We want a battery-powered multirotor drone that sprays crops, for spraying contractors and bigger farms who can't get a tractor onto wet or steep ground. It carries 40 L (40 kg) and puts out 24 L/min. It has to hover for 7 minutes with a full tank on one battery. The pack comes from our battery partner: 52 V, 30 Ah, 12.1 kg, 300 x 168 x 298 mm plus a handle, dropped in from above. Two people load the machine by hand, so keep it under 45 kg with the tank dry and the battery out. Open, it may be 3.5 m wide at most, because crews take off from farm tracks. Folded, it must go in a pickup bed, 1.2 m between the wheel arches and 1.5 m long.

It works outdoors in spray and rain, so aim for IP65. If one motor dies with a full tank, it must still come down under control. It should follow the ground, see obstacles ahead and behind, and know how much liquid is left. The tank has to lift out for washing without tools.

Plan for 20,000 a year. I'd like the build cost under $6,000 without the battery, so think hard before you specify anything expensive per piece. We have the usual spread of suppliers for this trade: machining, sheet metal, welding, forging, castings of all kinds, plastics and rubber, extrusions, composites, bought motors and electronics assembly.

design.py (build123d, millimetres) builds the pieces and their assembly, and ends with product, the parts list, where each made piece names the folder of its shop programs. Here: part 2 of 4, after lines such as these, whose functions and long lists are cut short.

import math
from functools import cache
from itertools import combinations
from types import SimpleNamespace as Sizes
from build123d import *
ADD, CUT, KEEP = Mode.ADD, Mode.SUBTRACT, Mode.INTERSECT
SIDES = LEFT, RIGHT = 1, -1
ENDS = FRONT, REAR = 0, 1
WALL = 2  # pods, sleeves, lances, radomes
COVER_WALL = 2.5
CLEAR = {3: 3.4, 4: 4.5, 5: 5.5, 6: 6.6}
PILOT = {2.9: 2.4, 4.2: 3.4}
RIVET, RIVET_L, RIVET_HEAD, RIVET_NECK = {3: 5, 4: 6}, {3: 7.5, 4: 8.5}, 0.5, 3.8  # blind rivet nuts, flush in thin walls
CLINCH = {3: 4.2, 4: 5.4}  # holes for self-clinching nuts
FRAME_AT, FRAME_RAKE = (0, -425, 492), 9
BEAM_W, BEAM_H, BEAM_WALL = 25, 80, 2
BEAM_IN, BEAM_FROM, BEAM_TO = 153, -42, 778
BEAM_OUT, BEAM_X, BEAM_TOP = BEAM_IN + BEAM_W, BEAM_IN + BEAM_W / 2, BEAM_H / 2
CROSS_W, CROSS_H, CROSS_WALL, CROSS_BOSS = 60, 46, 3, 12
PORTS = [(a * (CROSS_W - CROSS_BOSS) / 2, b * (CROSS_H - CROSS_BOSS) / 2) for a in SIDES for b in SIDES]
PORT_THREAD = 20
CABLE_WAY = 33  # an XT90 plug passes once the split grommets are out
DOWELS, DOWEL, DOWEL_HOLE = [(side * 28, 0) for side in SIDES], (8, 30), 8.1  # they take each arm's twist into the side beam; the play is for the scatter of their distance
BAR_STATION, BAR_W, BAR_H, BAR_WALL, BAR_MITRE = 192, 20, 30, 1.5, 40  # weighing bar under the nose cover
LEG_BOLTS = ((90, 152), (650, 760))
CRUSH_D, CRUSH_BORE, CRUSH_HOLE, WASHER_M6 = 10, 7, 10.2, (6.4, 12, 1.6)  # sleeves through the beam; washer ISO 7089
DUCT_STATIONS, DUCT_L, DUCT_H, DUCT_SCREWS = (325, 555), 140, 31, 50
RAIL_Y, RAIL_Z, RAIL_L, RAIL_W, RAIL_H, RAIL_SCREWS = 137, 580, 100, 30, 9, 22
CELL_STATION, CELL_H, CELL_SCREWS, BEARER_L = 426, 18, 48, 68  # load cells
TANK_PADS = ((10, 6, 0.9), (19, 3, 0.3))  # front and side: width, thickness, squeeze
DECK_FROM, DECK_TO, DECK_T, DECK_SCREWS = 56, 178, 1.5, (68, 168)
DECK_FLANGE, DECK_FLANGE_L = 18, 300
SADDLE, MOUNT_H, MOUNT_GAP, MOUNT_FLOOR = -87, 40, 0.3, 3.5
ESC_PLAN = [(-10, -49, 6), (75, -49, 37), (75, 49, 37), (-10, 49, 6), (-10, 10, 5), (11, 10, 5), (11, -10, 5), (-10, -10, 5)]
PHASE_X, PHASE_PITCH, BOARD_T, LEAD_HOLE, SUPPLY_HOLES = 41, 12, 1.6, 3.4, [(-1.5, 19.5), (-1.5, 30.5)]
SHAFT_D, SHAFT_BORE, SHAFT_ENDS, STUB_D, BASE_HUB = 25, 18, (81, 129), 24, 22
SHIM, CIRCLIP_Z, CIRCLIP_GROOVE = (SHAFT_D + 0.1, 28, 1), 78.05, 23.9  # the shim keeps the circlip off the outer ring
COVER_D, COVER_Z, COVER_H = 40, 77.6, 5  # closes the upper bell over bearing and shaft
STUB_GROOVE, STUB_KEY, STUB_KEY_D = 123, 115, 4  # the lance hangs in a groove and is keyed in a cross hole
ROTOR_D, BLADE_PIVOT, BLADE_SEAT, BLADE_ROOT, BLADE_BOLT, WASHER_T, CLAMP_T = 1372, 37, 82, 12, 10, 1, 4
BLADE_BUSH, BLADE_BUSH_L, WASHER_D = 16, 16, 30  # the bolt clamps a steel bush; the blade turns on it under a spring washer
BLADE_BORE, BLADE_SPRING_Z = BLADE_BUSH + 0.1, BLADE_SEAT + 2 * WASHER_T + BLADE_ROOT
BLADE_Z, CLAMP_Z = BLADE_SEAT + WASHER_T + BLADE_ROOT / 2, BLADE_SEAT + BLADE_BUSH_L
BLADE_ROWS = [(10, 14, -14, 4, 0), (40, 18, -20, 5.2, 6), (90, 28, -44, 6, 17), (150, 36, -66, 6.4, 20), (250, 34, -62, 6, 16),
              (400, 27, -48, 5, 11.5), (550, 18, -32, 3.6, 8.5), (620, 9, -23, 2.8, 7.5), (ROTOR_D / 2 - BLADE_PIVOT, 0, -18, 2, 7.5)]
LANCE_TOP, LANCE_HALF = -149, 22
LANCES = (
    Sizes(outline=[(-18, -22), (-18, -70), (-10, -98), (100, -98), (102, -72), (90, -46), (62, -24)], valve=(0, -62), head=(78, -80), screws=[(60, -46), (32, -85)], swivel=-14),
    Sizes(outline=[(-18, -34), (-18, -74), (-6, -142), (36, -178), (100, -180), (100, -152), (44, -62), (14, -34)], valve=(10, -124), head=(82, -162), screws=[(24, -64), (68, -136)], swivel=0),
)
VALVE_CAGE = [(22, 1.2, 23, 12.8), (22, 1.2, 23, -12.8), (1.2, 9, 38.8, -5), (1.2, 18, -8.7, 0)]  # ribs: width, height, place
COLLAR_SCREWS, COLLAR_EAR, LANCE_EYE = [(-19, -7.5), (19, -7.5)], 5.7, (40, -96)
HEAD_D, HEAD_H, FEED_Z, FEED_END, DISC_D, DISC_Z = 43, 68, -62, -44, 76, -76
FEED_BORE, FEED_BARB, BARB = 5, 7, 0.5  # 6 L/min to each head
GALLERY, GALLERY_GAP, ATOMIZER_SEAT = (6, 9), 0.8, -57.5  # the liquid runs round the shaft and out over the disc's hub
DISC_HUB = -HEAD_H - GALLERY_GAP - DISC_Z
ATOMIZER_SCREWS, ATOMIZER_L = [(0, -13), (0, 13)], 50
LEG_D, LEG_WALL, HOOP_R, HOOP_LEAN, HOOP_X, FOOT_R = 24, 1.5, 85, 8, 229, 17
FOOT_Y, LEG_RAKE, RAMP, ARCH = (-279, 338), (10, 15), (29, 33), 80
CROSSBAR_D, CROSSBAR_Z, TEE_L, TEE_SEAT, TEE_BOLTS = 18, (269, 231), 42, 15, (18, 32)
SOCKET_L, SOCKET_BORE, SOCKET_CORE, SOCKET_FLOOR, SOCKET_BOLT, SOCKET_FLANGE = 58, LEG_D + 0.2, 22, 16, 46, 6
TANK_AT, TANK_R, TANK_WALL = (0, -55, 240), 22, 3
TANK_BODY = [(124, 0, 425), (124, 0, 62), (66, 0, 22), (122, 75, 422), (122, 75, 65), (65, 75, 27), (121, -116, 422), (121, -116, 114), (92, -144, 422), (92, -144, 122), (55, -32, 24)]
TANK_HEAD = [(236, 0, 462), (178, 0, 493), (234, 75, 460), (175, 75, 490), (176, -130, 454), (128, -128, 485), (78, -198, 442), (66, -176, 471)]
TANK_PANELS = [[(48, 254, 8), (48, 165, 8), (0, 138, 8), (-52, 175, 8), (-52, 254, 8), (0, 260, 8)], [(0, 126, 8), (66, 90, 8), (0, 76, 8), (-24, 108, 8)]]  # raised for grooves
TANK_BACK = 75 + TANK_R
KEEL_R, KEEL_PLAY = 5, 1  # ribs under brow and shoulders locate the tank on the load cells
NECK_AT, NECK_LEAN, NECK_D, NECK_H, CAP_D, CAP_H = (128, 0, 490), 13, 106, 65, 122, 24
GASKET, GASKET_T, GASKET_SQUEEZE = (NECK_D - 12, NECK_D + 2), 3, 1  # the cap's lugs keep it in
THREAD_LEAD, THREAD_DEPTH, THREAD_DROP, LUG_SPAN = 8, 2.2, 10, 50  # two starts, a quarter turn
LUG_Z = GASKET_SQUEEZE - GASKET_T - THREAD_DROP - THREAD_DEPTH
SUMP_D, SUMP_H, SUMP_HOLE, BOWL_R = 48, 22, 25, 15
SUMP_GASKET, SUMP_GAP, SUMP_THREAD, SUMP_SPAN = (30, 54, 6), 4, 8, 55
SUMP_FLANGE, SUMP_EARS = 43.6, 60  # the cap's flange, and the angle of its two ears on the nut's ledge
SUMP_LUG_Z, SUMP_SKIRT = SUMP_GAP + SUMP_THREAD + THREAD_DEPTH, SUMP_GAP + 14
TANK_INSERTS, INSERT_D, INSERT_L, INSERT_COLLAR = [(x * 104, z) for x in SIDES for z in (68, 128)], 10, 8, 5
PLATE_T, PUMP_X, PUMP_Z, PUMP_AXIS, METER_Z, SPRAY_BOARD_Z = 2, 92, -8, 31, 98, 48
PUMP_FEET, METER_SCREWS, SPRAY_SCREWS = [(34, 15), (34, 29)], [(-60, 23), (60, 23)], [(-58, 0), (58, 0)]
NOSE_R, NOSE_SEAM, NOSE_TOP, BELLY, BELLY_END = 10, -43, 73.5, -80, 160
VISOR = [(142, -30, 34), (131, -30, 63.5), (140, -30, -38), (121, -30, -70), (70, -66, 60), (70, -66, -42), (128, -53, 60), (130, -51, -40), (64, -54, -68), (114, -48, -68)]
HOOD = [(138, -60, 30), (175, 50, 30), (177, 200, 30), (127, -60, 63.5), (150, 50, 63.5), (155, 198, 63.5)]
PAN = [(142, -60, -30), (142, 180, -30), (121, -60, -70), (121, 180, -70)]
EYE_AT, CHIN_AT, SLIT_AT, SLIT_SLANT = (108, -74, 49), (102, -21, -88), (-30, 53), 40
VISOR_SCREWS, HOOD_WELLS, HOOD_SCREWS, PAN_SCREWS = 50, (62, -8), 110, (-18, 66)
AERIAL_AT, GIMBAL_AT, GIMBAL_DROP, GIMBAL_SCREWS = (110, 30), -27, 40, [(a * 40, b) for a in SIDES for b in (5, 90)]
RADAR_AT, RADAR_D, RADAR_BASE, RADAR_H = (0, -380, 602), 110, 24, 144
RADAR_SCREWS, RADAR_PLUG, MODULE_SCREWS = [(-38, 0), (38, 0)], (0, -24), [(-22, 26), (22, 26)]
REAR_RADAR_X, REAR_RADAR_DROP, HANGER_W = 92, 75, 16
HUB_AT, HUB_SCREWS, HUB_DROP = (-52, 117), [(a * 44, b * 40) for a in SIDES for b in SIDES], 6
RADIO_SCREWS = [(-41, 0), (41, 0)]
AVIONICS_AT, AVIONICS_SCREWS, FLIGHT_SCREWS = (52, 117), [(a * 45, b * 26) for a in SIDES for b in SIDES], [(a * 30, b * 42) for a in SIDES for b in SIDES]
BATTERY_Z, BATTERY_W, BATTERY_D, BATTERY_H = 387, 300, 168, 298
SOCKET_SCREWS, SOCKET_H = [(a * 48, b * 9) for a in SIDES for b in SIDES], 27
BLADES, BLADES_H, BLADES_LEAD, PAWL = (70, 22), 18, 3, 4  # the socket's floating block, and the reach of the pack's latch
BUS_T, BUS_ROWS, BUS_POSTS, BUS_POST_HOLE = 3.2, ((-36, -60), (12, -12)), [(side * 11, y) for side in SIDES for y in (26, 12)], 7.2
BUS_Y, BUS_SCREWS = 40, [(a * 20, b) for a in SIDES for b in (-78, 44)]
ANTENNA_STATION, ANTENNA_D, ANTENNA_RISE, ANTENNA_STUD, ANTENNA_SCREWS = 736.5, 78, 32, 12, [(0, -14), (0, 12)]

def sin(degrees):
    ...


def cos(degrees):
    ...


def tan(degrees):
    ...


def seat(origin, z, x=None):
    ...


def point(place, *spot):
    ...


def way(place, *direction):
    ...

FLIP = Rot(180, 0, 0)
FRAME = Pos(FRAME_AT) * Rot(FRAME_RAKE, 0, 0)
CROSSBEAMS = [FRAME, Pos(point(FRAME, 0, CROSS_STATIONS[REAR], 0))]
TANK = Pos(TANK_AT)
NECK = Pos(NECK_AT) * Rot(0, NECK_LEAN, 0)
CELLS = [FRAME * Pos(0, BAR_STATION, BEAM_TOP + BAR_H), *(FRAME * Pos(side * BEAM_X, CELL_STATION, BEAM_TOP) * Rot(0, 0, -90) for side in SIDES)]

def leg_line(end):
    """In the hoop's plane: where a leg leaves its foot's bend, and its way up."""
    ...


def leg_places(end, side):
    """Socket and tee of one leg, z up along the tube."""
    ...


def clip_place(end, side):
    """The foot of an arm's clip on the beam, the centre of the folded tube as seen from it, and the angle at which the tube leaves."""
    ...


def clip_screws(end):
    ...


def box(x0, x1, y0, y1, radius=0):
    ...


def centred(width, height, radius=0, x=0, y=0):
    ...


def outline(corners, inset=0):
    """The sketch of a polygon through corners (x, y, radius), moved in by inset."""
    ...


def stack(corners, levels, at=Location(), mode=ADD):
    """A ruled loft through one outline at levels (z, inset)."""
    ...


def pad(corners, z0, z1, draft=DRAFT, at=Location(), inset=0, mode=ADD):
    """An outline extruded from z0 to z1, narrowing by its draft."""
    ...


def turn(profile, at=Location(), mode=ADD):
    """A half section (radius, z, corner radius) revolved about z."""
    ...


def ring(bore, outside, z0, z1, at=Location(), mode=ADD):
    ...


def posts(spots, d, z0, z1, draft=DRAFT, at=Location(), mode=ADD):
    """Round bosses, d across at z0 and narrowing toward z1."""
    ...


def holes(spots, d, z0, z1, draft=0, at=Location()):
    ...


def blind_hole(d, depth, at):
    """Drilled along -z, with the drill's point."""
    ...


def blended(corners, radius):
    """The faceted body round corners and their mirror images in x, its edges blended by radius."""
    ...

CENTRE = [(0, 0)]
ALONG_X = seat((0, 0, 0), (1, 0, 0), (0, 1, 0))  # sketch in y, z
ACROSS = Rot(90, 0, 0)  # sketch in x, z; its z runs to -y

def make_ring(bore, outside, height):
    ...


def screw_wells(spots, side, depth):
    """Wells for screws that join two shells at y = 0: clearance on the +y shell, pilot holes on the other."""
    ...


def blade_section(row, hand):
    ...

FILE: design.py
def make_blade(hand, raw=False):
    """hand 1 turns anticlockwise as seen from above."""
    half = BLADE_ROOT / 2
    with BuildPart() as blade:
        loft([blade_section(row, hand) for row in BLADE_ROWS])
        turn([(0, -half), (15, -half), (16.8, -5), (17, 0), (16.8, 5), (15, half), (0, half)])
        for y in (-7, 0, 7):
            loft([ALONG_X * Pos(y, z, x) * outline([(-1.2, -h), (1.2, -h), (1.4, 0), (1.2, h), (-1.2, h), (-1.4, 0)]) for x, z, h in ((14, 0, 5.5), (62, 1.2 + y / 6, 1))], ruled=True)
        for face in (Location(), FLIP):
            turn([(11.3, 2), (13.4, 2), (13.6, half + 1), (11.1, half + 1)], face, CUT)
        holes(CENTRE, BLADE_BUSH - 0.4, -half, half - 3, 1)
        if not raw:
            holes(CENTRE, BLADE_BORE, -half, half)
    return blade.part


def make_blade_spring():
    """A bowed washer, as squeezed."""
    r, thickness = WASHER_D / 2, 0.5
    bow = CLAMP_Z - BLADE_SPRING_Z - thickness
    bend = (r ** 2 + bow ** 2) / 2 / bow
    with BuildPart() as spring:
        ring(2 * bend, 2 * (bend + thickness), -r - 1, r + 1, Pos(0, 0, bow - bend) * ACROSS)
        ring(BLADE_BUSH + 1, WASHER_D, -1, 4, mode=KEEP)
    return spring.part


def make_bearing_cover():
    r = COVER_D / 2
    with BuildPart() as cover:
        turn([(r - 1.5, 0), (r, 0), (r, COVER_H, 0.8), (0, COVER_H), (0, COVER_H - 1), (r - 1.5, COVER_H - 1)])
    return cover.part


def make_circlip():
    with BuildPart() as clip:
        with BuildSketch():
            with Locations((0, 0.5)):
                Circle(14.4)
            with Locations((0, -14)):
                Rectangle(12.2, 4.4)
            Circle(CIRCLIP_GROOVE / 2, mode=CUT)
            with Locations((0, -14)):
                Rectangle(4.2, 8, mode=CUT)
            with Locations((-4.1, -14), (4.1, -14)):
                Circle(1, mode=CUT)
        extrude(amount=1.2)
    return clip.part


# Spray lance


def lance_body(end, side, inset=0):
    """Half of a lance: its body, the neck round the shaft and the socket for the head."""
    lance, past = LANCES[end], 2 * bool(inset)
    levels = [(-past, 0), (11, 0.4), (17 - inset / 2, 2.5), (20.5 - inset * 0.8, 6), (LANCE_HALF - inset, 11 - inset * 0.7)]
    body = stack([(x, z, 13) for x, z in lance.outline], [(-side * y, inset + rounding) for y, rounding in levels], ACROSS, Mode.PRIVATE)
    neck = turn([(0, past + 0.4), (15 - inset, past), (15 - inset, -50), (0, -50)], mode=Mode.PRIVATE)
    socket = turn([(0, 7 - inset), (26 - inset, 4 - inset, 1), (26 - inset, -21 + inset, 1), (0, -22 + inset)], Pos(lance.head[0], 0, lance.head[1]), Mode.PRIVATE)
    return body, neck, socket


def head_keyways(head, bottom, mode=CUT):
    return [pad(keyway, top, bottom, 0, head, mode=mode) for keyway, top in ((box(20, 23.8, -2.1, 2.1), -17), ([(-20, -4.8), (-20, 4.8), (-24.1, 4.8), (-24.2, 0), (-24.1, -4.8)], 0.1))]


def make_lance_shell(end, side):
    lance = LANCES[end]
    (vx, vz), head = lance.valve, Pos(lance.head[0], 0, lance.head[1])
    groove, far = LANCE_TOP + MOUNT_H + STUB_GROOVE, -side * (LANCE_HALF + 1)
    with BuildPart() as shell:
        add(lance_body(end, side))
        pad(centred(48, 14, 5, 0, COLLAR_SCREWS[0][1]), 0, -side * COLLAR_EAR, at=ACROSS)
        body, _, socket = lance_body(end, side, WALL)
        pillars = posts(lance.screws, 9.4, side * 3, far, -0.75, ACROSS, Mode.PRIVATE) + posts([LANCE_EYE] * end, 17, side * 3, far, -2, ACROSS, Mode.PRIVATE)
        ribs = [pad(centred(1.4, 18, 0.4, vx + x, vz), -side * 11, far, -0.75, ACROSS, mode=Mode.PRIVATE) for x in (14, 32)]
        ribs += [pad(centred(w, h, 0.4, vx + x, vz + z), -side, far, -0.6, ACROSS, mode=Mode.PRIVATE) for w, h, x, z in VALVE_CAGE]
        add(body + socket - pillars - ribs, mode=CUT)
        # the neck closes round the shaft, with a rib in its groove and a peg in its cross hole
        turn([(0, 2), (STUB_D / 2, 2), (STUB_D / 2, -groove - 0.2), (STUB_D / 2 - 0.8, -groove - 0.3), (STUB_D / 2 - 0.8, -groove - 2.7), (STUB_D / 2, -groove - 2.8), (STUB_D / 2, -46), (0, -48)], mode=CUT)
        posts([(0, -LANCE_TOP - MOUNT_H - STUB_KEY)], STUB_KEY_D - 0.05, -side * (STUB_D / 2 + 0.5), -side * (SHAFT_BORE / 2 + 0.3), at=ACROSS)
        turn([(0, 0.8), (23.6, 0.1), (23.6, -19), (HEAD_D / 2, -19.1), (HEAD_D / 2, -30), (0, -30)], head, CUT)
        pad(box(-30, 30, -0.3, 0.3), 2, -21, 0, mode=CUT)
        head_keyways(head, -24)
        holes([(vx, 0)], 11, vz, vz - 50)
        screw_wells(lance.screws, side, LANCE_HALF + 1)
        holes([LANCE_EYE] * end, 13, side, far, -2, ACROSS)
        holes(COLLAR_SCREWS, CLEAR[3], -10, 10, 0, ACROSS)
        split(bisect_by=Plane.XZ, keep=Keep.BOTTOM if side > 0 else Keep.TOP)
    return shell.part


def hose_tail(d, z0, z1, at=Location(), bore=0):
    """A spigot along z with a barb at its tip, behind which the hose is clamped."""
    r = d / 2
    turn([(bore / 2, z0), (r, z0), (r, z1 - 3.5), (r + BARB, z1 - 3.2), (r - 0.1, z1), (bore / 2, z1)], at)


def spigot_web(reach, half, depth, at=Location()):
    """Joins a spigot along x, at z = depth, to the rim above it."""
    loft([at * Pos(0, 0, z) * outline(box(18, reach - z * tan(0.55), -width, width)) for z, width in ((0, half - depth * tan(0.55)), (depth, half))])


def make_valve():
    with BuildPart() as valve:
        for end in (Location(), FLIP):
            hose_tail(FEED_BARB, 0, 25, end, FEED_BORE)
        ring(FEED_BORE, 16, -15, 15)
        pad(box(6, 38, -11, 11, 3), -12, 12, 0)
    return valve.part


FEED = Pos(0, 0, FEED_Z) * Rot(0, -90, 0)


def feed_bore(mode=CUT):
    return posts(CENTRE, FEED_BORE, 1 - FEED_END, GALLERY[1] - 1, 0.5, FEED, mode)


def make_atomizer_housing():
    r, floor = HEAD_D / 2, 2.5 - HEAD_H
    with BuildPart() as housing:
        turn([(0, 0), (23.5, 0), (23.2, -19), (r, -19), (r - 1, -HEAD_H, 3), (0, -HEAD_H)])
        pad(box(20, 23.1, -2, 2), -19, -22.5)  # keys it in the lance
        spigot_web(23.6, 4, FEED_Z, Rot(0, 0, 180))
        turn([(0, 1), (21.2, 1), (20.9, -15), (r - 2.3, -18), (r - 3.2, floor, 1), (0, floor)], mode=CUT)
        hose_tail(FEED_BARB, 19, -FEED_END, FEED)
        pad(box(-19.5, -9, -4.2, 4.2), floor - 1, ATOMIZER_SEAT)
        posts(CENTRE, 2 * (GALLERY[1] + WALL), floor - 1, ATOMIZER_SEAT)
        posts(ATOMIZER_SCREWS, 7.4, floor - 1, ATOMIZER_SEAT)
        turn([(GALLERY[0], -HEAD_H), (GALLERY[1], -HEAD_H), (GALLERY[1] - 0.15, ATOMIZER_SEAT - WALL), (GALLERY[0] + 0.15, ATOMIZER_SEAT - WALL)], mode=CUT)
        feed_bore()
        holes(CENTRE, 9, ATOMIZER_SEAT + 1, -HEAD_H - 1, -0.6)
        holes(ATOMIZER_SCREWS, 3.2, ATOMIZER_SEAT + 1, -HEAD_H - 1, -0.6)
        holes([(15, 0)], 3, -HEAD_H - 1, floor + 1)  # drain
    return housing.part


def make_atomizer_motor():
    with BuildPart() as motor:
        turn([(0, ATOMIZER_L), (17.5, ATOMIZER_L, 2), (17.5, 0), (4.2, 0), (4.2, 8), (12.3, 8), (12.3, 40), (0, 40)])
        holes(ATOMIZER_SCREWS, 3, 0, 6.5)
    return motor.part


DISC_STUD = DISC_Z - ATOMIZER_SEAT - 3.5


def make_atomizer_rotor():
    shoulder = DISC_Z + DISC_HUB - ATOMIZER_SEAT
    with BuildPart() as rotor:
        turn([(0, 39.9), (12, 39.9), (12, 8.1), (4.15, 8.1), (4.15, shoulder), (3, shoulder), (3, DISC_STUD), (2, DISC_STUD), (2, DISC_STUD - 7.5), (0, DISC_STUD - 7.5)])
        pad(box(2.2, 4, -4, 4), DISC_STUD - 0.5, shoulder, 0, mode=CUT)
    return rotor.part


def flatted_bore(d, flat, z0, z1):
    add(posts(CENTRE, d, z0, z1, 0, mode=Mode.PRIVATE)[0].split(Plane.YZ.offset(flat), Keep.BOTTOM), mode=CUT)


def make_atomizer_disc():
    r = DISC_D / 2
    with BuildPart() as disc:
        turn([(0, -4), (5.1, -4), (5.3, DISC_HUB - WALL), (7.8, DISC_HUB - WALL), (10.5, 0), (r, 0), (r - 0.1, WALL), (12, WALL), (GALLERY[1] + 0.4, DISC_HUB), (0, DISC_HUB)])
        for step in range(24):
            pad(box(r - 5, r - 0.6, -0.7, 0.7), 1, 6, at=Rot(0, 0, 15 * step))
        for step in range(8):
            pad(box(14, r - 8, -0.6, 0.6), 1, 4, at=Rot(0, 0, 45 * step + 7.5))
        flatted_bore(6.1, 2.25, -5, DISC_HUB + 1)
    return disc.part


# Frame


def beam_flank(side, place, *spot):
    """A spot of place, carried across to one flank of a side beam."""
    _, y, z = point(FRAME.inverse() * place, *spot)
    return seat((side * BEAM_W / 2, y, z), (side, 0, 0))


def beam_nuts(*sides):
    """The rivet nuts of a side beam: (place, thread)."""
    flanks = [beam_flank(side, clip_place(end, LEFT)[0], 0, y, 0) for side in sides for end in ENDS for y, _ in clip_screws(end)]
    flanks += [beam_flank(-side, Pos(0, RAIL_Y, RAIL_Z + z * RAIL_SCREWS)) for side in sides for z in SIDES]
    above = [(BAR_STATION, 4), *((station, 4) for station in DECK_SCREWS), *((CELL_STATION + y * CELL_SCREWS, 4) for y in SIDES), *((ANTENNA_STATION + y, 3) for _, y in ANTENNA_SCREWS)]
    below = [*((station, 4) for station in PAN_SCREWS), *((station + y * DUCT_SCREWS, 3) for station in DUCT_STATIONS for y in SIDES)]
    return [(place, 4) for place in flanks] + [(Pos(0, station, BEAM_TOP), d) for station, d in above] + [(Pos(0, station, -BEAM_TOP) * FLIP, d) for station, d in below]


def nut_holes(nuts, wall):
    return [(place, RIVET[d], wall, RIVET_HEAD) for place, d in nuts]


def beam_holes():
    """The holes of a side beam, which serves either side."""
    across = [(beam_flank(1, beam, 0, y, z), CRUSH_HOLE, BEAM_W) for beam in CROSSBEAMS for y, z in PORTS] + [(beam_flank(1, beam), CABLE_WAY - 3, BEAM_W) for beam in CROSSBEAMS]
    down = [(Pos(0, station, z), d, BEAM_WALL) for pair in LEG_BOLTS for station in pair for z, d in ((BEAM_TOP, CRUSH_HOLE), (BEAM_WALL - BEAM_TOP, CLEAR[6]))]
    return across + down + nut_holes(beam_nuts(*SIDES), BEAM_WALL)


def beam_dowels():
    return [(beam_flank(1, beam, 0, y, z), DOWEL[0], BEAM_W) for beam in CROSSBEAMS for y, z in DOWELS]


def drilled(pattern):
    """Holes (place, diameter, depth, and depth of a countersink), each along -z of its place."""
    def bore(place, d, depth, sink=0):
        mouth = [(d / 2 + sink + 1, 1), (d / 2, -sink)] if sink else [(d / 2, 1)]
        return turn([(0, 1), *mouth, (d / 2, -depth - 1), (0, -depth - 1)], place, Mode.PRIVATE)

    add([bore(*hole) for hole in pattern], mode=CUT)


def make_side_beam():
    with BuildPart() as beam:
        pad(centred(BEAM_W, BEAM_H, 2.5), -BEAM_FROM, -BEAM_TO, 0, ACROSS)
        pad(centred(BEAM_W, BEAM_H, 2.5), -BEAM_FROM, -BEAM_TO, 0, ACROSS, BEAM_WALL, CUT)
        drilled(beam_holes() + beam_dowels())
    return beam.part


def make_beam_plug():
    with BuildPart() as plug:
        pad(centred(BEAM_W, BEAM_H, 2.5), 0, 3, 20)
        pad(centred(BEAM_W, BEAM_H, 2.5), 0, -10, 0, inset=BEAM_WALL)
        pad(centred(BEAM_W, BEAM_H, 2.5), 0, -10, 0, inset=2 * BEAM_WALL, mode=CUT)
    return plug.part


def crossbeam_section():
    """A channel, open aft, with a boss for a screw port in each corner."""
    w, h, b, t = CROSS_W / 2, CROSS_H / 2, CROSS_BOSS, CROSS_WALL
    upper = [(t - w, h - b, 1), (b - w, h - b, 4), (b - w, h - t, 1), (w - b, h - t, 1), (w - b, h - b, 4), (w, h - b, 4), (w, h, 3), (-w, h, 3)]
    return upper + [(y, -z, r) for y, z, r in reversed(upper)]


def crossbeam_nuts(end):
    return [(Pos(x, y, CROSS_H / 2), 4) for x, y in (SOCKET_SCREWS if end == REAR else [(side * HOOD_WELLS[0], HOOD_WELLS[1]) for side in SIDES] + RADIO_SCREWS)]


def crossbeam_holes(end):
    visor = [(Pos(side * VISOR_SCREWS, -CROSS_W / 2, 0) * ACROSS, PILOT[2.9], CROSS_WALL) for side in SIDES]
    return nut_holes(crossbeam_nuts(end), CROSS_WALL) + visor * (end == FRONT)


def make_crossbeam(end):
    with BuildPart() as beam:
        pad(crossbeam_section(), -BEAM_IN, BEAM_IN, 0, ALONG_X)
        holes(PORTS, 5, -BEAM_IN, BEAM_IN, at=ALONG_X)
        for side in SIDES:
            holes(PORTS, 6, side * BEAM_IN, side * (BEAM_IN - PORT_THREAD), at=ALONG_X)
        drilled(crossbeam_holes(end))
    return beam.part


BAR_NUTS = [(Pos(side * x, 0, BAR_H), 4) for side in SIDES for x in (CELL_SCREWS, HOOD_SCREWS)]
BAR_HOLES = nut_holes(BAR_NUTS, BAR_WALL) + [(Pos(side * BEAM_X, 0, BAR_WALL), CLEAR[4], BAR_WALL) for side in SIDES]


def make_weighing_bar():
    top = BEAM_OUT - 1 - BAR_H * tan(BAR_MITRE)
    with BuildPart() as bar:
        pad([(1 - BEAM_OUT, 0), (BEAM_OUT - 1, 0), (top, BAR_H), (-top, BAR_H)], -BAR_W / 2, BAR_W / 2, 0, ACROSS)
        pad(centred(BAR_W, BAR_H, 0, 0, BAR_H / 2), -BEAM_OUT, BEAM_OUT, 0, ALONG_X, BAR_WALL, CUT)
        drilled(BAR_HOLES)
    return bar.part


def duct_section():
    """A channel under the beam, open toward the tank."""
    w, h = BEAM_W / 2, DUCT_H
    return [(-5, 0), (-5, -WALL), (w, -WALL, 1), (w, WALL - h, 4), (WALL - w, WALL - h, 4), (WALL - w, 10 - h), (-w, 10 - h), (-w, -h, 6), (w + WALL, -h, 6), (w + WALL, 0, 1)]


DUCT_HOLES = [(Pos(0, -y, k * DUCT_SCREWS) * ACROSS, d, WALL) for y, d, row in ((DUCT_H, 7, (1, 0, -1)), (WALL, 3.2, SIDES)) for k in row]  # the middle one takes a cable tie
RAIL_HOLES = [(Pos(0, WALL, side * RAIL_SCREWS) * Rot(-90, 0, 0), CLEAR[4], WALL) for side in SIDES]
RAIL_SECTION = [(side * x, y, 0.5) for side in SIDES for x, y in ((RAIL_W / 2, 0), (RAIL_W / 2, RAIL_H), (RAIL_W / 2 - WALL, RAIL_H), (RAIL_W / 2 - WALL, WALL))[::side]]


def make_cable_duct():
    with BuildPart() as duct:
        pad(duct_section(), -DUCT_L / 2, DUCT_L / 2, 0)
        drilled(DUCT_HOLES)
    return duct.part


def make_battery_rail():
    with BuildPart() as rail:
        pad(RAIL_SECTION, -RAIL_L / 2, RAIL_L / 2, 0)
        drilled(RAIL_HOLES)
    return rail.part


def make_load_cell():
    """In a hard landing its bearer comes down on four stops."""
    with BuildPart() as cell:
        pad(centred(2 * CELL_SCREWS + 12, 19, 4), 0, 4, 0)
        pad(centred(32, 19, 3), 4, CELL_H - 4, 0)
        pad(centred(BEARER_L, 19), CELL_H - 4, CELL_H, 0)
        posts([(a * (BEARER_L / 2 - 4), b * 6.5) for a in SIDES for b in SIDES], 5.5, 4, CELL_H - 4.4, 0)
        holes([(side * CELL_SCREWS, 0) for side in SIDES], CLEAR[4], 0, 4)
    return cell.part


def make_tank_pad(k):
    width, thickness, _ = TANK_PADS[k]
    return make_plate(centred(BEARER_L, width), [], [], thickness)


def make_grommet():
    r = (CABLE_WAY - 3) / 2
    with BuildPart() as grommet:
        turn([(9, -2.5, 1), (r + 2, -2.5, 1), (r + 2, 0), (r, 0), (r, BEAM_WALL), (r + 1, BEAM_WALL), (r - 0.5, BEAM_WALL + 2.5), (9, BEAM_WALL + 2.5, 1)])
    return grommet.part


# Landing gear


def hoop_corners():
    """The hoop's centre line, from the top of the front leg to the top of the rear one."""
    halves = []
    for end in ENDS:
        aft, (start, up) = 2 * end - 1, leg_line(end)
        toe = start - up * HOOP_R * tan((90 + LEG_RAKE[end] + RAMP[end]) / 2)
        halves.append([start + up * (leg_places(end, LEFT).to_beam - SOCKET_FLOOR), toe, Vector(toe.X - aft * (ARCH - toe.Y) / tan(RAMP[end]), ARCH)])
    return halves[FRONT] + halves[REAR][::-1]


def hoop_holes():
    pattern = []
    for end in ENDS:
        (start, up), leg = leg_line(end), leg_places(end, LEFT)
        across = up.cross(Vector(0, 0, 1))
        pattern += [(Pos(start + up * (leg.to_beam - SOCKET_BOLT) + Vector(0, 0, LEG_D / 2)), CLEAR[4], LEG_D),
                    (seat(start + up * (leg.to_tee + TEE_BOLTS[0]) + across * LEG_D / 2, across), 5.2, LEG_D)]
    return pattern


def make_landing_hoop():
    corners = hoop_corners()
    with BuildPart() as hoop:
        with BuildLine() as path:
            FilletPolyline(*corners, radius=HOOP_R)
        with BuildSketch(Plane(corners[0], z_dir=corners[1] - corners[0], x_dir=Vector(0, 0, 1) + (corners[1] - corners[0]).normalized().cross(Vector(0, 0, 1)))):
            Circle(LEG_D / 2)
            Circle(LEG_D / 2 - LEG_WALL, mode=CUT)
        sweep(path=path.line)
        drilled(hoop_holes())
    return hoop.part


def socket_flange(end, side):
    """The beam's underside as seen from a leg socket."""
    return leg_places(end, side).socket.inverse() * FRAME * Pos(side * BEAM_X, 0, -BEAM_TOP)


def make_leg_socket(end, side, raw=False):
    beam, (first, last) = socket_flange(end, side), LEG_BOLTS[end]
    x, y, _ = beam.inverse().position
    plan = [(side * 12, first - 9, 6), (side * 12, last + 9, 6), (-side * 9, last + 9, 6), (x - side * 22, y, 18), (-side * 9, first - 9, 6)]
    drawn = lambda corners, drop, inset: Pos(0, 0, -drop) * beam * outline(corners, inset)
    with BuildPart() as socket:
        turn([(0, 14), (17.5, 14), (16, -SOCKET_L, 1), (0, -SOCKET_L)])
        loft([drawn(plan, -1, 0), drawn(plan, SOCKET_FLANGE, 0.3)], ruled=True)
        for station in (first, last):
            boss = centred(16, 17, 6, side * 1.5, station)
            loft([drawn(boss, 0, 0), drawn(boss, 9.5, 0.4)], ruled=True)
        split(bisect_by=Plane(beam), keep=Keep.BOTTOM)
        holes(CENTRE, LEG_D - 0.6, -SOCKET_L - 1, 15, 1.2)
        if not raw:
            holes(CENTRE, SOCKET_CORE, -SOCKET_L, 15)
            blind_hole(SOCKET_BORE, SOCKET_L - SOCKET_FLOOR, Pos(0, 0, -SOCKET_L) * FLIP)
            holes([(0, -SOCKET_BOLT)], CLEAR[4], -20, 20, at=ALONG_X)
            holes([(0, first), (0, last)], 6, 1, -12, at=beam)
    return socket.part


TEE_BRANCH = Rot(0, -HOOP_LEAN, 0) * ALONG_X
TEE_HOLES = [(0, TEE_BOLTS[0]), (TEE_BOLTS[1] * cos(HOOP_LEAN), TEE_BOLTS[1] * sin(HOOP_LEAN))]


def make_gear_tee(raw=False):
    with BuildPart() as tee:
        turn([(0, -28.4), (LEG_D / 2 + 3, -28), (LEG_D / 2 + 3.6, 0), (LEG_D / 2 + 3, 28), (0, 28.4)])
        turn([(0, 0), (CROSSBAR_D / 2 + 3.2, 0), (CROSSBAR_D / 2 + 3.2, TEE_L), (0, TEE_L + 0.4)], TEE_BRANCH)
        stack([(10, -26), (36, -6), (33, 16), (10, 27)], [(-1.5, 0.1), (0, 0), (1.5, 0.1)], ACROSS)
        turn([(0, -29), (LEG_D / 2 + 0.6, -29), (LEG_D / 2 + 0.1, 0), (LEG_D / 2 + 0.6, 29), (0, 29)], mode=CUT)
        holes([(0, 4)], CROSSBAR_D - 4, 45, 0, 1, ALONG_X)
        if not raw:
            holes(CENTRE, CROSSBAR_D + 0.2, 3, TEE_L + 1, at=TEE_BRANCH)
            holes(TEE_HOLES, CLEAR[4], -20, 20, at=ACROSS)
    return tee.part


HANGER_X = (REAR_RADAR_X, REAR_RADAR_X - RADAR_H)


def crossbar_place(end):
    tee = leg_places(end, LEFT).tee
    return seat((0, tee.position.Y, tee.position.Z), way(tee, 0, 1, 0), (1, 0, 0))


def crossbar_holes(end):
    half, level = leg_places(end, LEFT).tee.position.X, crossbar_place(end).inverse() * Pos(crossbar_place(end).position)
    hangers = [(level * Pos(x + side * HANGER_W / 2, 0, CROSSBAR_D / 2), PILOT[4.2], 2) for x, side in zip(HANGER_X, SIDES)]
    return [(Pos(side * (half - TEE_BOLTS[1]), 0, CROSSBAR_D / 2), CLEAR[4], CROSSBAR_D) for side in SIDES] + hangers * end


def make_gear_crossbar(end):
    half = leg_places(end, LEFT).tee.position.X - TEE_SEAT
    with BuildPart() as bar:
        ring(CROSSBAR_D - 2 * LEG_WALL, CROSSBAR_D, -half, half, ALONG_X)
        drilled(crossbar_holes(end))
    return bar.part


def make_foot():
    """A rubber collar that is pushed along the hoop to its lowest point."""
    with BuildPart() as foot:
        turn([(0, -16), (FOOT_R - 1, -16, 2), (FOOT_R, 0), (FOOT_R - 1, 16, 2), (0, 16)])
        stack(centred(7, 12, 3, 0, FOOT_R), [(-9, 0.3), (0, 0), (9, 0.3)])
        turn([(0, -17), (LEG_D / 2 + 1.3, -17), (LEG_D / 2 - 0.3, -6), (LEG_D / 2 - 0.3, 6), (LEG_D / 2 + 1.3, 17), (0, 17)], mode=CUT)
    return foot.part


# Radars


def make_radar_base(raw=False):
    r = RADAR_D / 2
    with BuildPart() as base:
        turn([(0, 0), (r + 0.5, 0, 2), (r + 1, RADAR_BASE), (r - WALL - 0.1, RADAR_BASE), (r - WALL - 0.25, RADAR_BASE + 6), (r - 4, RADAR_BASE + 6), (r - 4.8, 2.5, 2), (0, 2.5)])
        posts(RADAR_SCREWS + MODULE_SCREWS + CENTRE, 10, 2, 11, 2)
        pad(centred(16, 12, 3, *RADAR_PLUG), 3, -1, 3, mode=CUT)
        if not raw:
            holes(RADAR_SCREWS + MODULE_SCREWS + CENTRE, 4, -1, 12)
    return base.part


def make_radome():
    r, height = RADAR_D / 2, RADAR_H - RADAR_BASE
    with BuildPart() as radome:
        turn([(r, 0), (r - 2.1, height, 7), (0, height), (0, height - 13), (3.8, height - 13), (4, height - WALL), (r - 2.1 - WALL, height - WALL, 5), (r - WALL, 0)])
        holes(CENTRE, PILOT[4.2] + 0.1, height + 1, height - 11, 0.5)
    return radome.part


def make_radar_module():
    with BuildPart() as module:
        posts(CENTRE, 88, 0, 3, 0)
        posts(CENTRE, 36, 3, 22, 0)
        pad(centred(84, 18, 3), 22, 116, 0)
        pad(centred(12, 8, 1, *RADAR_PLUG), -6, 0, 0)
        holes(MODULE_SCREWS, CLEAR[4], 0, 3)
    return module.part


def make_radar_hanger(raw=False):
    arm = [(-9, 0), (-11, -REAR_RADAR_DROP - 11, 9), (11, -REAR_RADAR_DROP - 11, 9), (9, 0)]
    with BuildPart() as hanger:
        pad(arm, 0, 9)
        pad(arm, 10, 3, inset=2.2, mode=CUT)
        posts(CENTRE, CROSSBAR_D + 8, 0, HANGER_W, 1)
        pad(centred(10, 8, 1, 0, 10.5), 0, HANGER_W, 0.6)
        holes(CENTRE, CROSSBAR_D + 0.1, -1, HANGER_W + 1, -0.6)
        holes([(0, -REAR_RADAR_DROP)], CLEAR[4], -1, 4)
        if not raw:
            holes([(0, HANGER_W / 2)], PILOT[4.2], -16, 0, at=ACROSS)
    return hanger.part


# Nose

EYES = [Pos(side * EYE_AT[0], *EYE_AT[1:]) * ACROSS for side in SIDES]
CHINS = [Pos(side * CHIN_AT[0], *CHIN_AT[1:]) * FLIP for side in SIDES]
EYE_PLAN, CHIN_PLAN, PLINTH_PLAN = centred(64, 36, 16), centred(48, 36, 10), box(-74, 74, -20, 128, 12)
RADAR_SEAT = FRAME.inverse() * Pos(RADAR_AT)


def visor_body(inset=0):
    return blended(VISOR, NOSE_R - inset) + [pad(EYE_PLAN, -inset, -34, -2, eye, inset, Mode.PRIVATE) for eye in EYES]


def make_front_cover():
    with BuildPart() as cover:
        add(visor_body())
        add(visor_body(COVER_WALL), mode=CUT)
        split(bisect_by=Plane.XZ.offset(0.2 - NOSE_SEAM))
        bosses = [(side * VISOR_SCREWS, 0) for side in SIDES]
        posts(bosses, 10, CROSS_W / 2, 74.5, -0.75, ACROSS)
        holes(bosses, 6.2, CROSS_W / 2 + COVER_WALL, 80, -0.75, ACROSS)
        holes(bosses, 3.2, CROSS_W / 2 - 1, 40, at=ACROSS)
        for eye in EYES:
            pad(EYE_PLAN, 1, -4, 0, eye, 4.5, CUT)
    return cover.part


def make_eye_module():
    """One camera of the forward stereo pair, with a spotlight beside it."""
    with BuildPart() as module:
        pad(EYE_PLAN, -COVER_WALL, -20, 0, inset=2.9)
        pad(EYE_PLAN, -COVER_WALL, 0.5, 0, inset=4.7)
        for side in SIDES:
            turn([(0, 0), (11, 0), (11, 2), (9, 2), (8, 0.8), (0, 0.8)], Pos(side * 14, 0, 0))
    return module.part


def make_chin_camera():
    with BuildPart() as camera:
        pad(CHIN_PLAN, -COVER_WALL, -18, 0, inset=4)
        turn([(0, -COVER_WALL), (8.8, -COVER_WALL), (8.8, 1.5), (7, 1.5), (6, 0.5), (0, 1)])
    return camera.part


def hood_body(inset=0):
    plinth = stack(PLINTH_PLAN, [(60, inset), (88 - inset, inset + 2), (90 - inset, inset + 4)], mode=Mode.PRIVATE)
    collar = posts([(0, RADAR_SEAT.position.Y)], RADAR_D + 8 - 2 * inset, 70, 120, 2, mode=Mode.PRIVATE)[0].split(Plane(RADAR_SEAT).offset(-inset), Keep.BOTTOM)
    return blended(HOOD, NOSE_R - inset) + plinth + collar


def cell_notch(mode=CUT):
    """The front load cell stands here."""
    return pad(centred(2 * CELL_SCREWS + 20, 44, 4, 0, BAR_STATION + 11), BEAM_TOP, NOSE_TOP + 1, -0.75, mode=mode)


def hood_slits(mode=CUT):
    """A slanted vent behind each eye."""
    return [pad(centred(20, 3.5, 1.5), side * 138, side * 260, -0.75, Pos(0, *SLIT_AT) * Rot(-SLIT_SLANT, 0, 0) * ALONG_X, mode=mode) for side in SIDES]


def make_top_cover():
    wells, screws = [(side * HOOD_WELLS[0], HOOD_WELLS[1]) for side in SIDES], [(side * HOOD_SCREWS, BAR_STATION) for side in SIDES]
    with BuildPart() as cover:
        add(hood_body())
        add(hood_body(COVER_WALL), mode=CUT)
        pad(box(-200, 200, NOSE_SEAM, 220), BEAM_TOP + 0.3, 130, 0.75, mode=KEEP)
        posts(wells, 12.5, CROSS_H / 2, 88.5, -0.75)
        holes(wells, 8.6, CROSS_H / 2 + COVER_WALL, 95, -0.75)
        posts(screws, 11, BEAM_TOP + BAR_H, NOSE_TOP - 1, -3)
        holes(wells + screws, CLEAR[4], CROSS_H / 2 - 1, NOSE_TOP + 1)
        cell_notch()
        hood_slits()
        holes([tuple(point(RADAR_SEAT, x, y, -1))[:2] for x, y in RADAR_SCREWS], 5, 92, 110)
        pad(centred(20, 18, 4, *tuple(point(RADAR_SEAT, *RADAR_PLUG))[:2]), 92, 112, 0, mode=CUT)
    return cover.part


def pan_body(inset=0):
    return blended(PAN, NOSE_R - inset) + [pad(CHIN_PLAN, -inset, -16, -4, chin, inset, Mode.PRIVATE) for chin in CHINS]


def leg_notches():
    return [pad(centred(60, 84, 0, side * 166, sum(LEG_BOLTS[FRONT]) / 2), -BEAM_TOP + 1, -BEAM_TOP - 8, 5, mode=Mode.PRIVATE) for side in SIDES]


def make_belly_cover():
    with BuildPart() as cover:
        add(pan_body())
        for station in PAN_SCREWS:
            pad(centred(2 * BEAM_X + 16, 16, 5, 0, station), -BEAM_TOP, -BEAM_TOP - 3)
        add(pan_body(COVER_WALL), mode=CUT)
        pad(box(-200, 200, NOSE_SEAM, BELLY_END), -BEAM_TOP, -100, 0.75, mode=KEEP)
        add(leg_notches(), mode=CUT)
        holes([(side * BEAM_X, station) for side in SIDES for station in PAN_SCREWS], CLEAR[4], -BEAM_TOP + 1, -BEAM_TOP - 4)
        holes([(side * CHIN_AT[0], CHIN_AT[1]) for side in SIDES], 18, CHIN_AT[2] - 1, BELLY)
        holes([(side * AERIAL_AT[0], AERIAL_AT[1]) for side in SIDES], CLEAR[6], BELLY - 1, BELLY + 4)
        holes([(x, GIMBAL_AT + y) for x, y in GIMBAL_SCREWS], CLEAR[4], BELLY - 1, BELLY + 4)
        pad(centred(20, 14, 3, 0, GIMBAL_AT + 80), BELLY - 1, BELLY + 4, 0, mode=CUT)
    return cover.part


def make_aerial():
    with BuildPart() as aerial:
        turn([(0, 10), (3, 10), (3, 0), (6.5, 0), (6, -18), (4.5, -22), (4, -88, 3), (0, -88)])
    return aerial.part

def make_gimbal():
    """The camera's keel and tilt motor; z = 0 is the belly."""
    axis = Pos(0, 0, -GIMBAL_DROP) * ALONG_X
    with BuildPart() as gimbal:
        stack([(-52, -12, 12), (52, -12, 12), (62, 110, 14), (-62, 110, 14)], [(0, 0), (-9, 1), (-15, 8)])
        for side in SIDES:
            pad([(-9, -12), (-15, -GIMBAL_DROP - 15, 13), (15, -GIMBAL_DROP - 15, 13), (48, -12)], side * 19.2, side * 31, 0, ALONG_X)
        holes(CENTRE, 12.1, -27, 27, at=axis)
        pad(centred(14, 8, 1, 0, 80), 0, 5, 0)
        holes(GIMBAL_SCREWS, 4, 0, -9)
    return gimbal.part


def make_camera():
    with BuildPart() as camera:
        turn([(0, -26.9), (6, -26.9), (6, -19), (20, -19, 5), (20, 19, 5), (6, 19), (6, 26.9), (0, 26.9)], ALONG_X)
        turn([(0, 0), (14, 0), (14, 20), (12.5, 21), (10.5, 21), (10, 20.3), (0, 22)], ACROSS)
    return camera.part


DECK_PLAN = box(2 - BEAM_OUT, BEAM_OUT - 2, DECK_FROM, DECK_TO, 6)
DECK_WINDOWS = [centred(50, 92, 6, *AVIONICS_AT), *(centred(30, 84, 6, side * 128, 117) for side in SIDES)]
DECK_NUTS = {d: [(at[0] + x, at[1] + y) for x, y in spots] for d, at, spots in ((3, AVIONICS_AT, AVIONICS_SCREWS), (4, HUB_AT, RADIO_SCREWS))}
DECK_HOLES = ([((side * BEAM_X, station), d) for side in SIDES for stations, d in ((LEG_BOLTS[FRONT], WASHER_M6[1] + 2), (DECK_SCREWS, CLEAR[4])) for station in stations]
              + [((HUB_AT[0] + x, HUB_AT[1] + y), CLEAR[3]) for x, y in HUB_SCREWS] + [(spot, CLINCH[d]) for d, spots in DECK_NUTS.items() for spot in spots])


def make_plate(plan, windows, pattern, thickness):
    with BuildPart() as plate:
        pad(plan, 0, thickness, 0)
        for window in windows:
            pad(window, 0, thickness, 0, mode=CUT)
        for spot, d in pattern:
            holes([spot], d, 0, thickness)
    return plate.part


def make_avionics_deck():
    """Its two flanges lift its first mode above the blades' passing."""
    with BuildPart() as deck:
        add(make_plate(DECK_PLAN, DECK_WINDOWS, DECK_HOLES, DECK_T))
        for edge, out in ((DECK_FROM, -1), (DECK_TO, 1)):
            section = [(-1, DECK_T, 0), (2 * DECK_T, DECK_T, 2 * DECK_T), (2 * DECK_T, DECK_T - DECK_FLANGE, 0), (DECK_T, DECK_T - DECK_FLANGE, 0), (DECK_T, 0, DECK_T), (-1, 0, 0)]
            pad([(edge + out * y, z, radius) for y, z, radius in section], -DECK_FLANGE_L / 2, DECK_FLANGE_L / 2, 0, ALONG_X)
    return deck.part


def make_finned_module():
    with BuildPart() as module:
        pad(centred(70, 56, 4), 0, 14, 0)
        pad(centred(92, 12, 5), 0, 3, 0)
        for step in range(-4, 5):
            pad(centred(2, 48, 0, 7 * step), 14, 19, 0)
        holes(RADIO_SCREWS, CLEAR[4], 0, 3)
    return module.part


AVIONICS_PLAN, AVIONICS_H, FLIGHT_BOARD_Z = centred(78, 102, 7), 13, 6


def make_avionics_case(raw=False):
    with BuildPart() as case:
        pad(AVIONICS_PLAN, 0, AVIONICS_H)
        for x, y in AVIONICS_SCREWS[:2]:
            pad(centred(2 * x + 10, 10, 4, 0, y), 0, 3)
        pad(AVIONICS_PLAN, -1, AVIONICS_H - WALL, inset=WALL, mode=CUT)
        posts(FLIGHT_SCREWS, 7.5, AVIONICS_H - 1, FLIGHT_BOARD_Z, 2)
        for step in range(-3, 4):
            pad(centred(2.2, 92, 0.9, 7 * step), AVIONICS_H - 1, AVIONICS_H + 4, 2)
        holes(AVIONICS_SCREWS, 3.8, 4, -1, 3)
        if not raw:
            holes(FLIGHT_SCREWS, 3, 0, 19)
    return case.part


# Boards: outline, and the holes for screws

BOARDS = {
    "Bus board": (box(-52, 52, -88, 54, 4), BUS_SCREWS, 4.3),
    "Hub board": (centred(98, 90, 3), HUB_SCREWS, 3.2),
    "Flight board": (centred(70, 94, 4), FLIGHT_SCREWS, 3.2),
    "Spray board": (centred(126, 44, 3), SPRAY_SCREWS, 3.2),
    "Lamp board": (centred(31, 13, 1.6), [], 0),
}


def make_board(name):
    plan, screws, d = BOARDS[name]
    return make_plate(plan, [], [(spot, d) for spot in screws], BOARD_T)


def make_bus_board():
    plan, screws, d = BOARDS["Bus board"]
    return make_plate(plan, [], [(spot, d) for spot in screws] + [(spot, BUS_POST_HOLE) for spot in BUS_POSTS], BUS_T)


def make_controller_board():
    with BuildPart() as board:
        pad(ESC_PLAN, 0, BOARD_T, 0, inset=2)
        holes(SUPPLY_HOLES + [(PHASE_X, k * PHASE_PITCH) for k in (-1, 0, 1)], LEAD_HOLE, 0, BOARD_T)
    return board.part


# Battery and tail

SOCKET = CROSSBEAMS[REAR] * Pos(0, 0, CROSS_H / 2)
BUS = CROSSBEAMS[REAR] * seat((0, BUS_Y, 0), (0, 1, 0), (-1, 0, 0))
BATTERY = Pos(0, RAIL_Y, BATTERY_Z)
TAIL_PLAN = [(-128, -70, 14), (-96, -94, 14), (96, -94, 14), (128, -70, 14), (128, 34, 14), (84, 60, 14), (-84, 60, 14), (-128, 34, 14)]
TAIL_DEPTH = 44


def make_battery():
    plan, socket = centred(BATTERY_W, BATTERY_D, 14), BATTERY.inverse() * SOCKET
    rail = RAIL_Z - BATTERY_Z
    with BuildPart() as battery:
        stack(plan, [(0, 4), (4, 0), (22, 0), (25, 3), (110, 3), (113, 0), (BATTERY_H - 14, 0), (BATTERY_H, 10)])
        for step in range(-5, 6):
            for side in SIDES:
                pad(centred(10, 8, 2, 22 * step, side * (BATTERY_D / 2 - 3)), 32, 104, 0, mode=CUT)
        pad(box(-40, 40, -50, 22, 8), SOCKET_H, SOCKET_H + 28, 4, socket)
        stack(centred(*BLADES, 4), [(SOCKET_H, -1.7), (SOCKET_H + 2, -0.2), (SOCKET_H + BLADES_H + 1, -0.2)], socket, CUT)
        grip = [(-80, BATTERY_H - 1), (80, BATTERY_H - 1), (64, BATTERY_H + 36, 14), (-64, BATTERY_H + 36, 14)]
        pad(grip, -11, 11, 0, ACROSS)
        pad([(-64, BATTERY_H), (64, BATTERY_H), (54, BATTERY_H + 24, 6), (-54, BATTERY_H + 24, 6)], -11, 11, 0, ACROSS, mode=CUT)
        for side in SIDES:
            x = side * (BEAM_IN - RAIL_H - 0.3)
            # a groove for the rail, with a funnel at its mouth and the pawl of the pack's spring latch under the rail's end
            pad([(-RAIL_W / 2 - 12, -1), (RAIL_W / 2 + 12, -1), (RAIL_W / 2, 60), (-RAIL_W / 2, 60)], x, side * 160, 0, ALONG_X, mode=CUT)
            pad([(x - side * 5, -1), (x, 20), (x, rail - RAIL_L / 2 - 12), (x + side * PAWL, rail - RAIL_L / 2 - 0.2), (x, rail - RAIL_L / 2 - 0.2), (x, rail + RAIL_L / 2), (side * 160, rail + RAIL_L / 2), (side * 160, -1)],
                -RAIL_W / 2 - 0.3, RAIL_W / 2 + 0.3, 0, ACROSS, mode=CUT)
            for y in (-48, 48):
                pad(centred(8, 36, 2, side * (BATTERY_W / 2 - 3), y), 32, 104, 0, mode=CUT)
    return battery.part


def make_battery_socket():
    carrier = SOCKET.inverse() * BUS
    with BuildPart() as socket:
        pad(centred(110, 32, 5), 0, 4, 0)
        pad(box(-38, 38, -20, BUS_Y - 4, 4), 0, SOCKET_H, 0)
        stack(centred(*BLADES, 4), [(SOCKET_H, 0), (SOCKET_H + BLADES_H - 2 * BLADES_LEAD, 0), (SOCKET_H + BLADES_H, BLADES_LEAD)])
        pad(box(-56, 56, -90, 56, 4), -9, -4, 0, carrier)  # shields the back of the bus board
        posts(BUS_SCREWS, 9, -4, 0, 0, carrier)
        pad(centred(40, 28, 2, 0, 19), -4, 0, 0, carrier)
        holes(BUS_SCREWS, 4, 0, -9, at=carrier)
        holes(SOCKET_SCREWS, CLEAR[4], 0, 4)
    return socket.part


def make_rear_cover():
    with BuildPart() as cover:
        stack(TAIL_PLAN, [(-9, 0), (TAIL_DEPTH - 22, 1), (TAIL_DEPTH, 12)])
        stack(TAIL_PLAN, [(-10, COVER_WALL), (TAIL_DEPTH - 22.6, COVER_WALL + 1), (TAIL_DEPTH - COVER_WALL, 13.5)], mode=CUT)
        posts(BUS_SCREWS, 12, BUS_T, TAIL_DEPTH - 1, -0.75)
        holes(BUS_SCREWS, 8.2, BUS_T + COVER_WALL, TAIL_DEPTH + 1, -0.75)
        holes(BUS_SCREWS, CLEAR[4], 0, 8)
    return cover.part


MAST = Pos(0, 0, ANTENNA_RISE) * Rot(-FRAME_RAKE, 0, 0)


def antenna_cone(inset, mode=Mode.PRIVATE):
    r, low = ANTENNA_D / 2 - inset, -ANTENNA_RISE - 10
    return turn([(0, low - inset), (r + 2 + inset / 4, low - inset), (r - 2, low + 20 - inset / 3, 8 - inset), (21 - inset / 2, -inset, 4 - inset), (0, -inset)], MAST, mode)


def make_antenna_foot(raw=False):
    with BuildPart() as foot:
        antenna_cone(0, ADD)
        pillars = posts(ANTENNA_SCREWS, 10, -12, 40, -0.75, mode=Mode.PRIVATE) + posts([(0, -1)], 11.5, ANTENNA_RISE - ANTENNA_STUD, 40, -0.75, mode=Mode.PRIVATE)
        add(antenna_cone(COVER_WALL) - pillars, mode=CUT)
        split(bisect_by=Plane.XY)
        holes(ANTENNA_SCREWS, 6.2, COVER_WALL, 40, -0.75)
        holes(ANTENNA_SCREWS + [(0, -1)], CLEAR[3], -1, 40)
        if not raw:
            holes(CENTRE, 6, 1, -ANTENNA_STUD - 3, at=MAST)
    return foot.part


def make_antenna():
    with BuildPart() as antenna:
        turn([(0, -ANTENNA_STUD), (3, -ANTENNA_STUD), (3, 0), (18.5, 0), (17.5, 42, 4), (0, 42)])
    return antenna.part


# Tank and pumps


def thread_ribs(root, crest, z, span):
    """One length of each start of the filler's thread, span degrees long, with its middle on the y axis at height z."""
    rise = THREAD_LEAD * span / 360
    section = ACROSS * outline([(root, -1.65), (crest, -0.8), (crest, 0.8), (root, 1.65)])
    rib = sweep(section, Edge.make_helix(THREAD_LEAD, rise, root), is_frenet=True, mode=Mode.PRIVATE)
    return [Rot(0, 0, side * 90 - span / 2) * Pos(0, 0, z - rise / 2) * rib for side in SIDES]


def tank_keels(inset):
    """One rib lies behind the front cell; each side cell has one ahead of it and one outside it."""
    reach = KEEL_R + KEEL_PLAY
    _, brow_y, brow_z = point(TANK.inverse() * CELLS[0], 0, 9.5 + reach, CELL_H - 4)
    x, y, z = point(TANK.inverse() * CELLS[1], BEARER_L / 2 + reach, 9.5 + reach, CELL_H - 1)
    fill = inset / 4  # the wall thickens in their corners

    def rib(middle, plan):
        ends = {0: fill, len(plan) - 1: -fill}
        return Pos(middle, 0, 0) * blended([(half - fill, station + ends.get(k, 0), low + fill + rise) for k, (half, station, low) in enumerate(plan) for rise in (0, 25)], KEEL_R - inset + fill)

    ahead, outside = [(2, y - 12, z + 0.3), (2.5, 0, z), (2.2, y, z + y * tan(FRAME_RAKE))], [(5.5, y - 18, z + 2), (6, 0, z + 1), (5, 48, z + 1 + 48 * tan(FRAME_RAKE))]
    return [rib(0, [(30, brow_y, brow_z), (33, brow_y + 35, brow_z - 1)]), *(rib(side * middle, plan) for side in SIDES for middle, plan in ((BEAM_X - 3, ahead), (x + 6, outside)))]


def insert_pockets(inset):
    """The wall wraps round each insert, and is not pierced."""
    r, floor = INSERT_D / 2 + inset, -INSERT_L - inset
    mouth = [(r + 4, 1), (r + 4, 0.2 - inset), (r, -inset - 0.2, 2)] if inset else [(r + 0.1, 1)]
    return [turn([(0, 1), *mouth, (r - 0.1, floor, 0.5 + 1.1 * inset), (0, floor)], seat((x, TANK_BACK, z), (0, 1, 0)), Mode.PRIVATE) for x, z in TANK_INSERTS]


@cache
def tank_body(inset=0):
    """Its brow and shoulders overhang the frame and lie on the three load cells."""
    front, flank = (point(TANK.inverse() * cell, 0, 0, CELL_H + thickness - squeeze) for cell, (_, thickness, squeeze) in zip(CELLS, TANK_PADS))
    low = front.Z + TANK_R + front.Y * tan(0.5)
    rise = (flank.Z + TANK_R / cos(FRAME_RAKE) - low) / flank.Y
    shoulders = [(x, y, low + max(y * rise, -y * tan(0.5))) for x, y in ((232, 0), (230, 75), (172, -130), (76, -198))]
    lumps = [blended(TANK_BODY, TANK_R - inset), blended(TANK_HEAD + shoulders, TANK_R - inset), *posts(CENTRE, NECK_D - 2 * inset, -30, NECK_H + inset, 0, NECK, Mode.PRIVATE),
             turn([(0, 20), (SUMP_D / 2 - inset, 20), (SUMP_D / 2 - inset, inset - SUMP_H, 5 - inset), (0, inset - SUMP_H)], mode=Mode.PRIVATE)]
    body = lumps[0] + lumps[1:]
    lumps = [body.fillet(3 + inset, new_edges(*lumps, combined=body)), *tank_keels(inset)]
    body = lumps[0] + lumps[1:]
    body = body.fillet(1 + 1.05 * inset, new_edges(*lumps, combined=body)) - insert_pockets(inset)
    flank, r = TANK_BODY[0][0] + TANK_R - inset, SUMP_D / 2
    if not inset:
        run_out = pad([(44, 0), (32, 60), (-32, 60), (-44, 0), (-32, -60), (32, -60)], 0, NECK_H, 0, mode=Mode.PRIVATE)
        body += [NECK * (rib & run_out) for rib in thread_ribs(NECK_D / 2 - 0.5, NECK_D / 2 + THREAD_DEPTH, NECK_H - THREAD_DROP, 100)]
        body += [Rot(0, 0, 90) * rib for rib in thread_ribs(r - 0.5, r + THREAD_DEPTH, SUMP_THREAD - SUMP_H, SUMP_SPAN)]
    return body + [stack(panel, [(side * (flank - 2.5), inset / 4 - 4), (side * (flank + 2), inset / 4 + 5)], ALONG_X, Mode.PRIVATE) for side in SIDES for panel in TANK_PANELS]


def make_tank():
    with BuildPart() as tank:
        add(tank_body())
        add(tank_body(TANK_WALL), mode=CUT)
        holes(CENTRE, SUMP_HOLE, -SUMP_H - 1, 5 - SUMP_H)
    return tank.part


def make_tank_insert():
    with BuildPart() as insert:
        turn([(2, INSERT_COLLAR), (7, INSERT_COLLAR), (7, 0), (INSERT_D / 2 + 0.08, 0), (INSERT_D / 2 - 0.1, -INSERT_L, 1), (0, -INSERT_L), (0, -5), (2, -5)])
    return insert.part


def sectors(profile, middle, span, mode=ADD):
    """A half section revolved about z through span degrees, at middle and opposite."""
    return [revolve(Rot(0, 0, middle + turned - span / 2) * ACROSS * outline(profile), Axis.Z, span, mode=mode) for turned in (0, 180)]


def lug_windows(mode=CUT):
    """The mould forms the cap's lugs through these."""
    r = NECK_D / 2
    return sectors([(r + 0.3, LUG_Z), (r + 2.6, LUG_Z), (r + 2.8, 4), (r - 0.2, 4)], 90, LUG_SPAN, mode)


def make_tank_cap():
    """z = 0 is the face that presses the gasket on the neck."""
    r, rim = NECK_D / 2 + THREAD_DEPTH + 0.3, GASKET[0] / 2 + 1
    with BuildPart() as cap:
        turn([(0, 0), (rim - 1.8, 0), (rim - 1.7, -3), (rim, -3), (rim, 0), (r - 0.1, 0), (r + 0.1, 3 - CAP_H), (r + 3.2, 3 - CAP_H), (r + 2.8, 3, 2), (0, 3)])
        for step in range(12):
            pad(box(r + 2, CAP_D / 2 + 1, -1.6, 1.6, 1), 3 - CAP_H, 1, at=Rot(0, 0, 30 * step))
        lug_windows()
        add(thread_ribs(r + 0.5, r - THREAD_DEPTH, LUG_Z, LUG_SPAN))
        holes(CENTRE, 12, -1, 4)
    return cap.part


def make_vent():
    with BuildPart() as vent:
        turn([(1.5, -5), (5.6, -5), (6.5, -0.1), (6, -0.1), (6, 3), (11, 3), (10, 10, 2), (1.5, 10)])
    return vent.part


SUMP_OUTLETS = [Pos(side * 9.5, 0, -14) * Rot(-90, 0, 0) for side in SIDES]


def sump_windows(mode=CUT):
    """The cap's ears enter the nut through these, and the mould forms the nut's lugs."""
    r = SUMP_D / 2
    return sectors([(r - 3, -7), (r + 2.8, -7), (r + 2.6, SUMP_LUG_Z), (r - 2.6, SUMP_LUG_Z)], 0, SUMP_SPAN, mode)


def make_sump_nut():
    """It screws on the sump's two-start thread and draws the cap up, so that the hoses need not turn."""
    r = SUMP_D / 2 + THREAD_DEPTH + 0.3
    with BuildPart() as nut:
        turn([(0, -6), (r + 2.9, -6), (r + 3.2, SUMP_SKIRT), (0, SUMP_SKIRT)])
        for step in range(3):
            pad(centred(2 * r + 14, 2.2, 0.8), SUMP_SKIRT, -6, 0.6, Rot(0, 0, 30 + 60 * step))
        turn([(0, -7), (SUMP_FLANGE / 2 + 0.2, -7), (SUMP_FLANGE / 2 + 0.3, -3), (r - 0.15, -3), (r + 0.1, SUMP_SKIRT + 1), (0, SUMP_SKIRT + 1)], mode=CUT)
        sump_windows()
        add([Rot(0, 0, 90) * lug for lug in thread_ribs(r + 0.5, r - THREAD_DEPTH, SUMP_LUG_Z, SUMP_SPAN)])
    return nut.part


def make_sump_cap():
    """Its flange, z = 0, presses the gasket on the sump."""
    with BuildPart() as cap:
        turn([(0, -24), (BOWL_R + 2.5, -24, 3), (BOWL_R + 3, -3), (SUMP_FLANGE / 2 - 0.1, -3), (SUMP_FLANGE / 2, 0), (0, 0)])
        sectors([(BOWL_R, -3), (SUMP_D / 2 + 1.9, -3), (SUMP_D / 2 + 2, 0), (BOWL_R, 0)], SUMP_EARS, SUMP_SPAN - 5)
        for outlet in SUMP_OUTLETS:
            posts(CENTRE, 12.7, 5, 42, 0.6, outlet)
        turn([(0, -21), (BOWL_R - 0.5, -21, 1), (BOWL_R, 1), (0, 1)], mode=CUT)
        for outlet in SUMP_OUTLETS:
            holes(CENTRE, 9, 43, 6, 0.6, outlet)
    return cap.part


def make_sump_gasket():
    return make_ring(*SUMP_GASKET)


def make_strainer():
    """Its bead snaps through the hole in the sump's floor, z = 0."""
    r = SUMP_HOLE / 2
    with BuildPart() as strainer:
        turn([(11, -1.5), (r + 2, -1.5), (r + 2, 0), (r, 0), (r, TANK_WALL + 0.1), (r + 0.4, TANK_WALL + 0.2), (11.8, 6), (10, 40), (0, 40), (0, 39), (9, 39)])
        for step in range(6):
            pad(centred(30, 2), 7, 36, 0, Rot(0, 0, 30 * step), mode=CUT)  # slits for the mesh
    return strainer.part


PLATE_PLAN = box(-128, 128, 12, 138, 8)
PLATE_WINDOWS = [box(-72, 72, 84, 112, 8)]
PLATE_NUTS = {3: [(x, SPRAY_BOARD_Z + y) for x, y in SPRAY_SCREWS], 4: [(side * (PUMP_X + z), PUMP_Z + y) for side in SIDES for y, z in PUMP_FEET] + [(x, METER_Z + y) for x, y in METER_SCREWS]}
PLATE_HOLES = [(spot, CLEAR[4]) for spot in TANK_INSERTS] + [(spot, CLINCH[d]) for d, spots in PLATE_NUTS.items() for spot in spots]
PUMP_FLANGE, PUMP_OUTLET = centred(58, 58, 8), Pos(0, 0, -10.5) * ALONG_X


def make_spray_plate():
    return make_plate(PLATE_PLAN, PLATE_WINDOWS, PLATE_HOLES, PLATE_T)
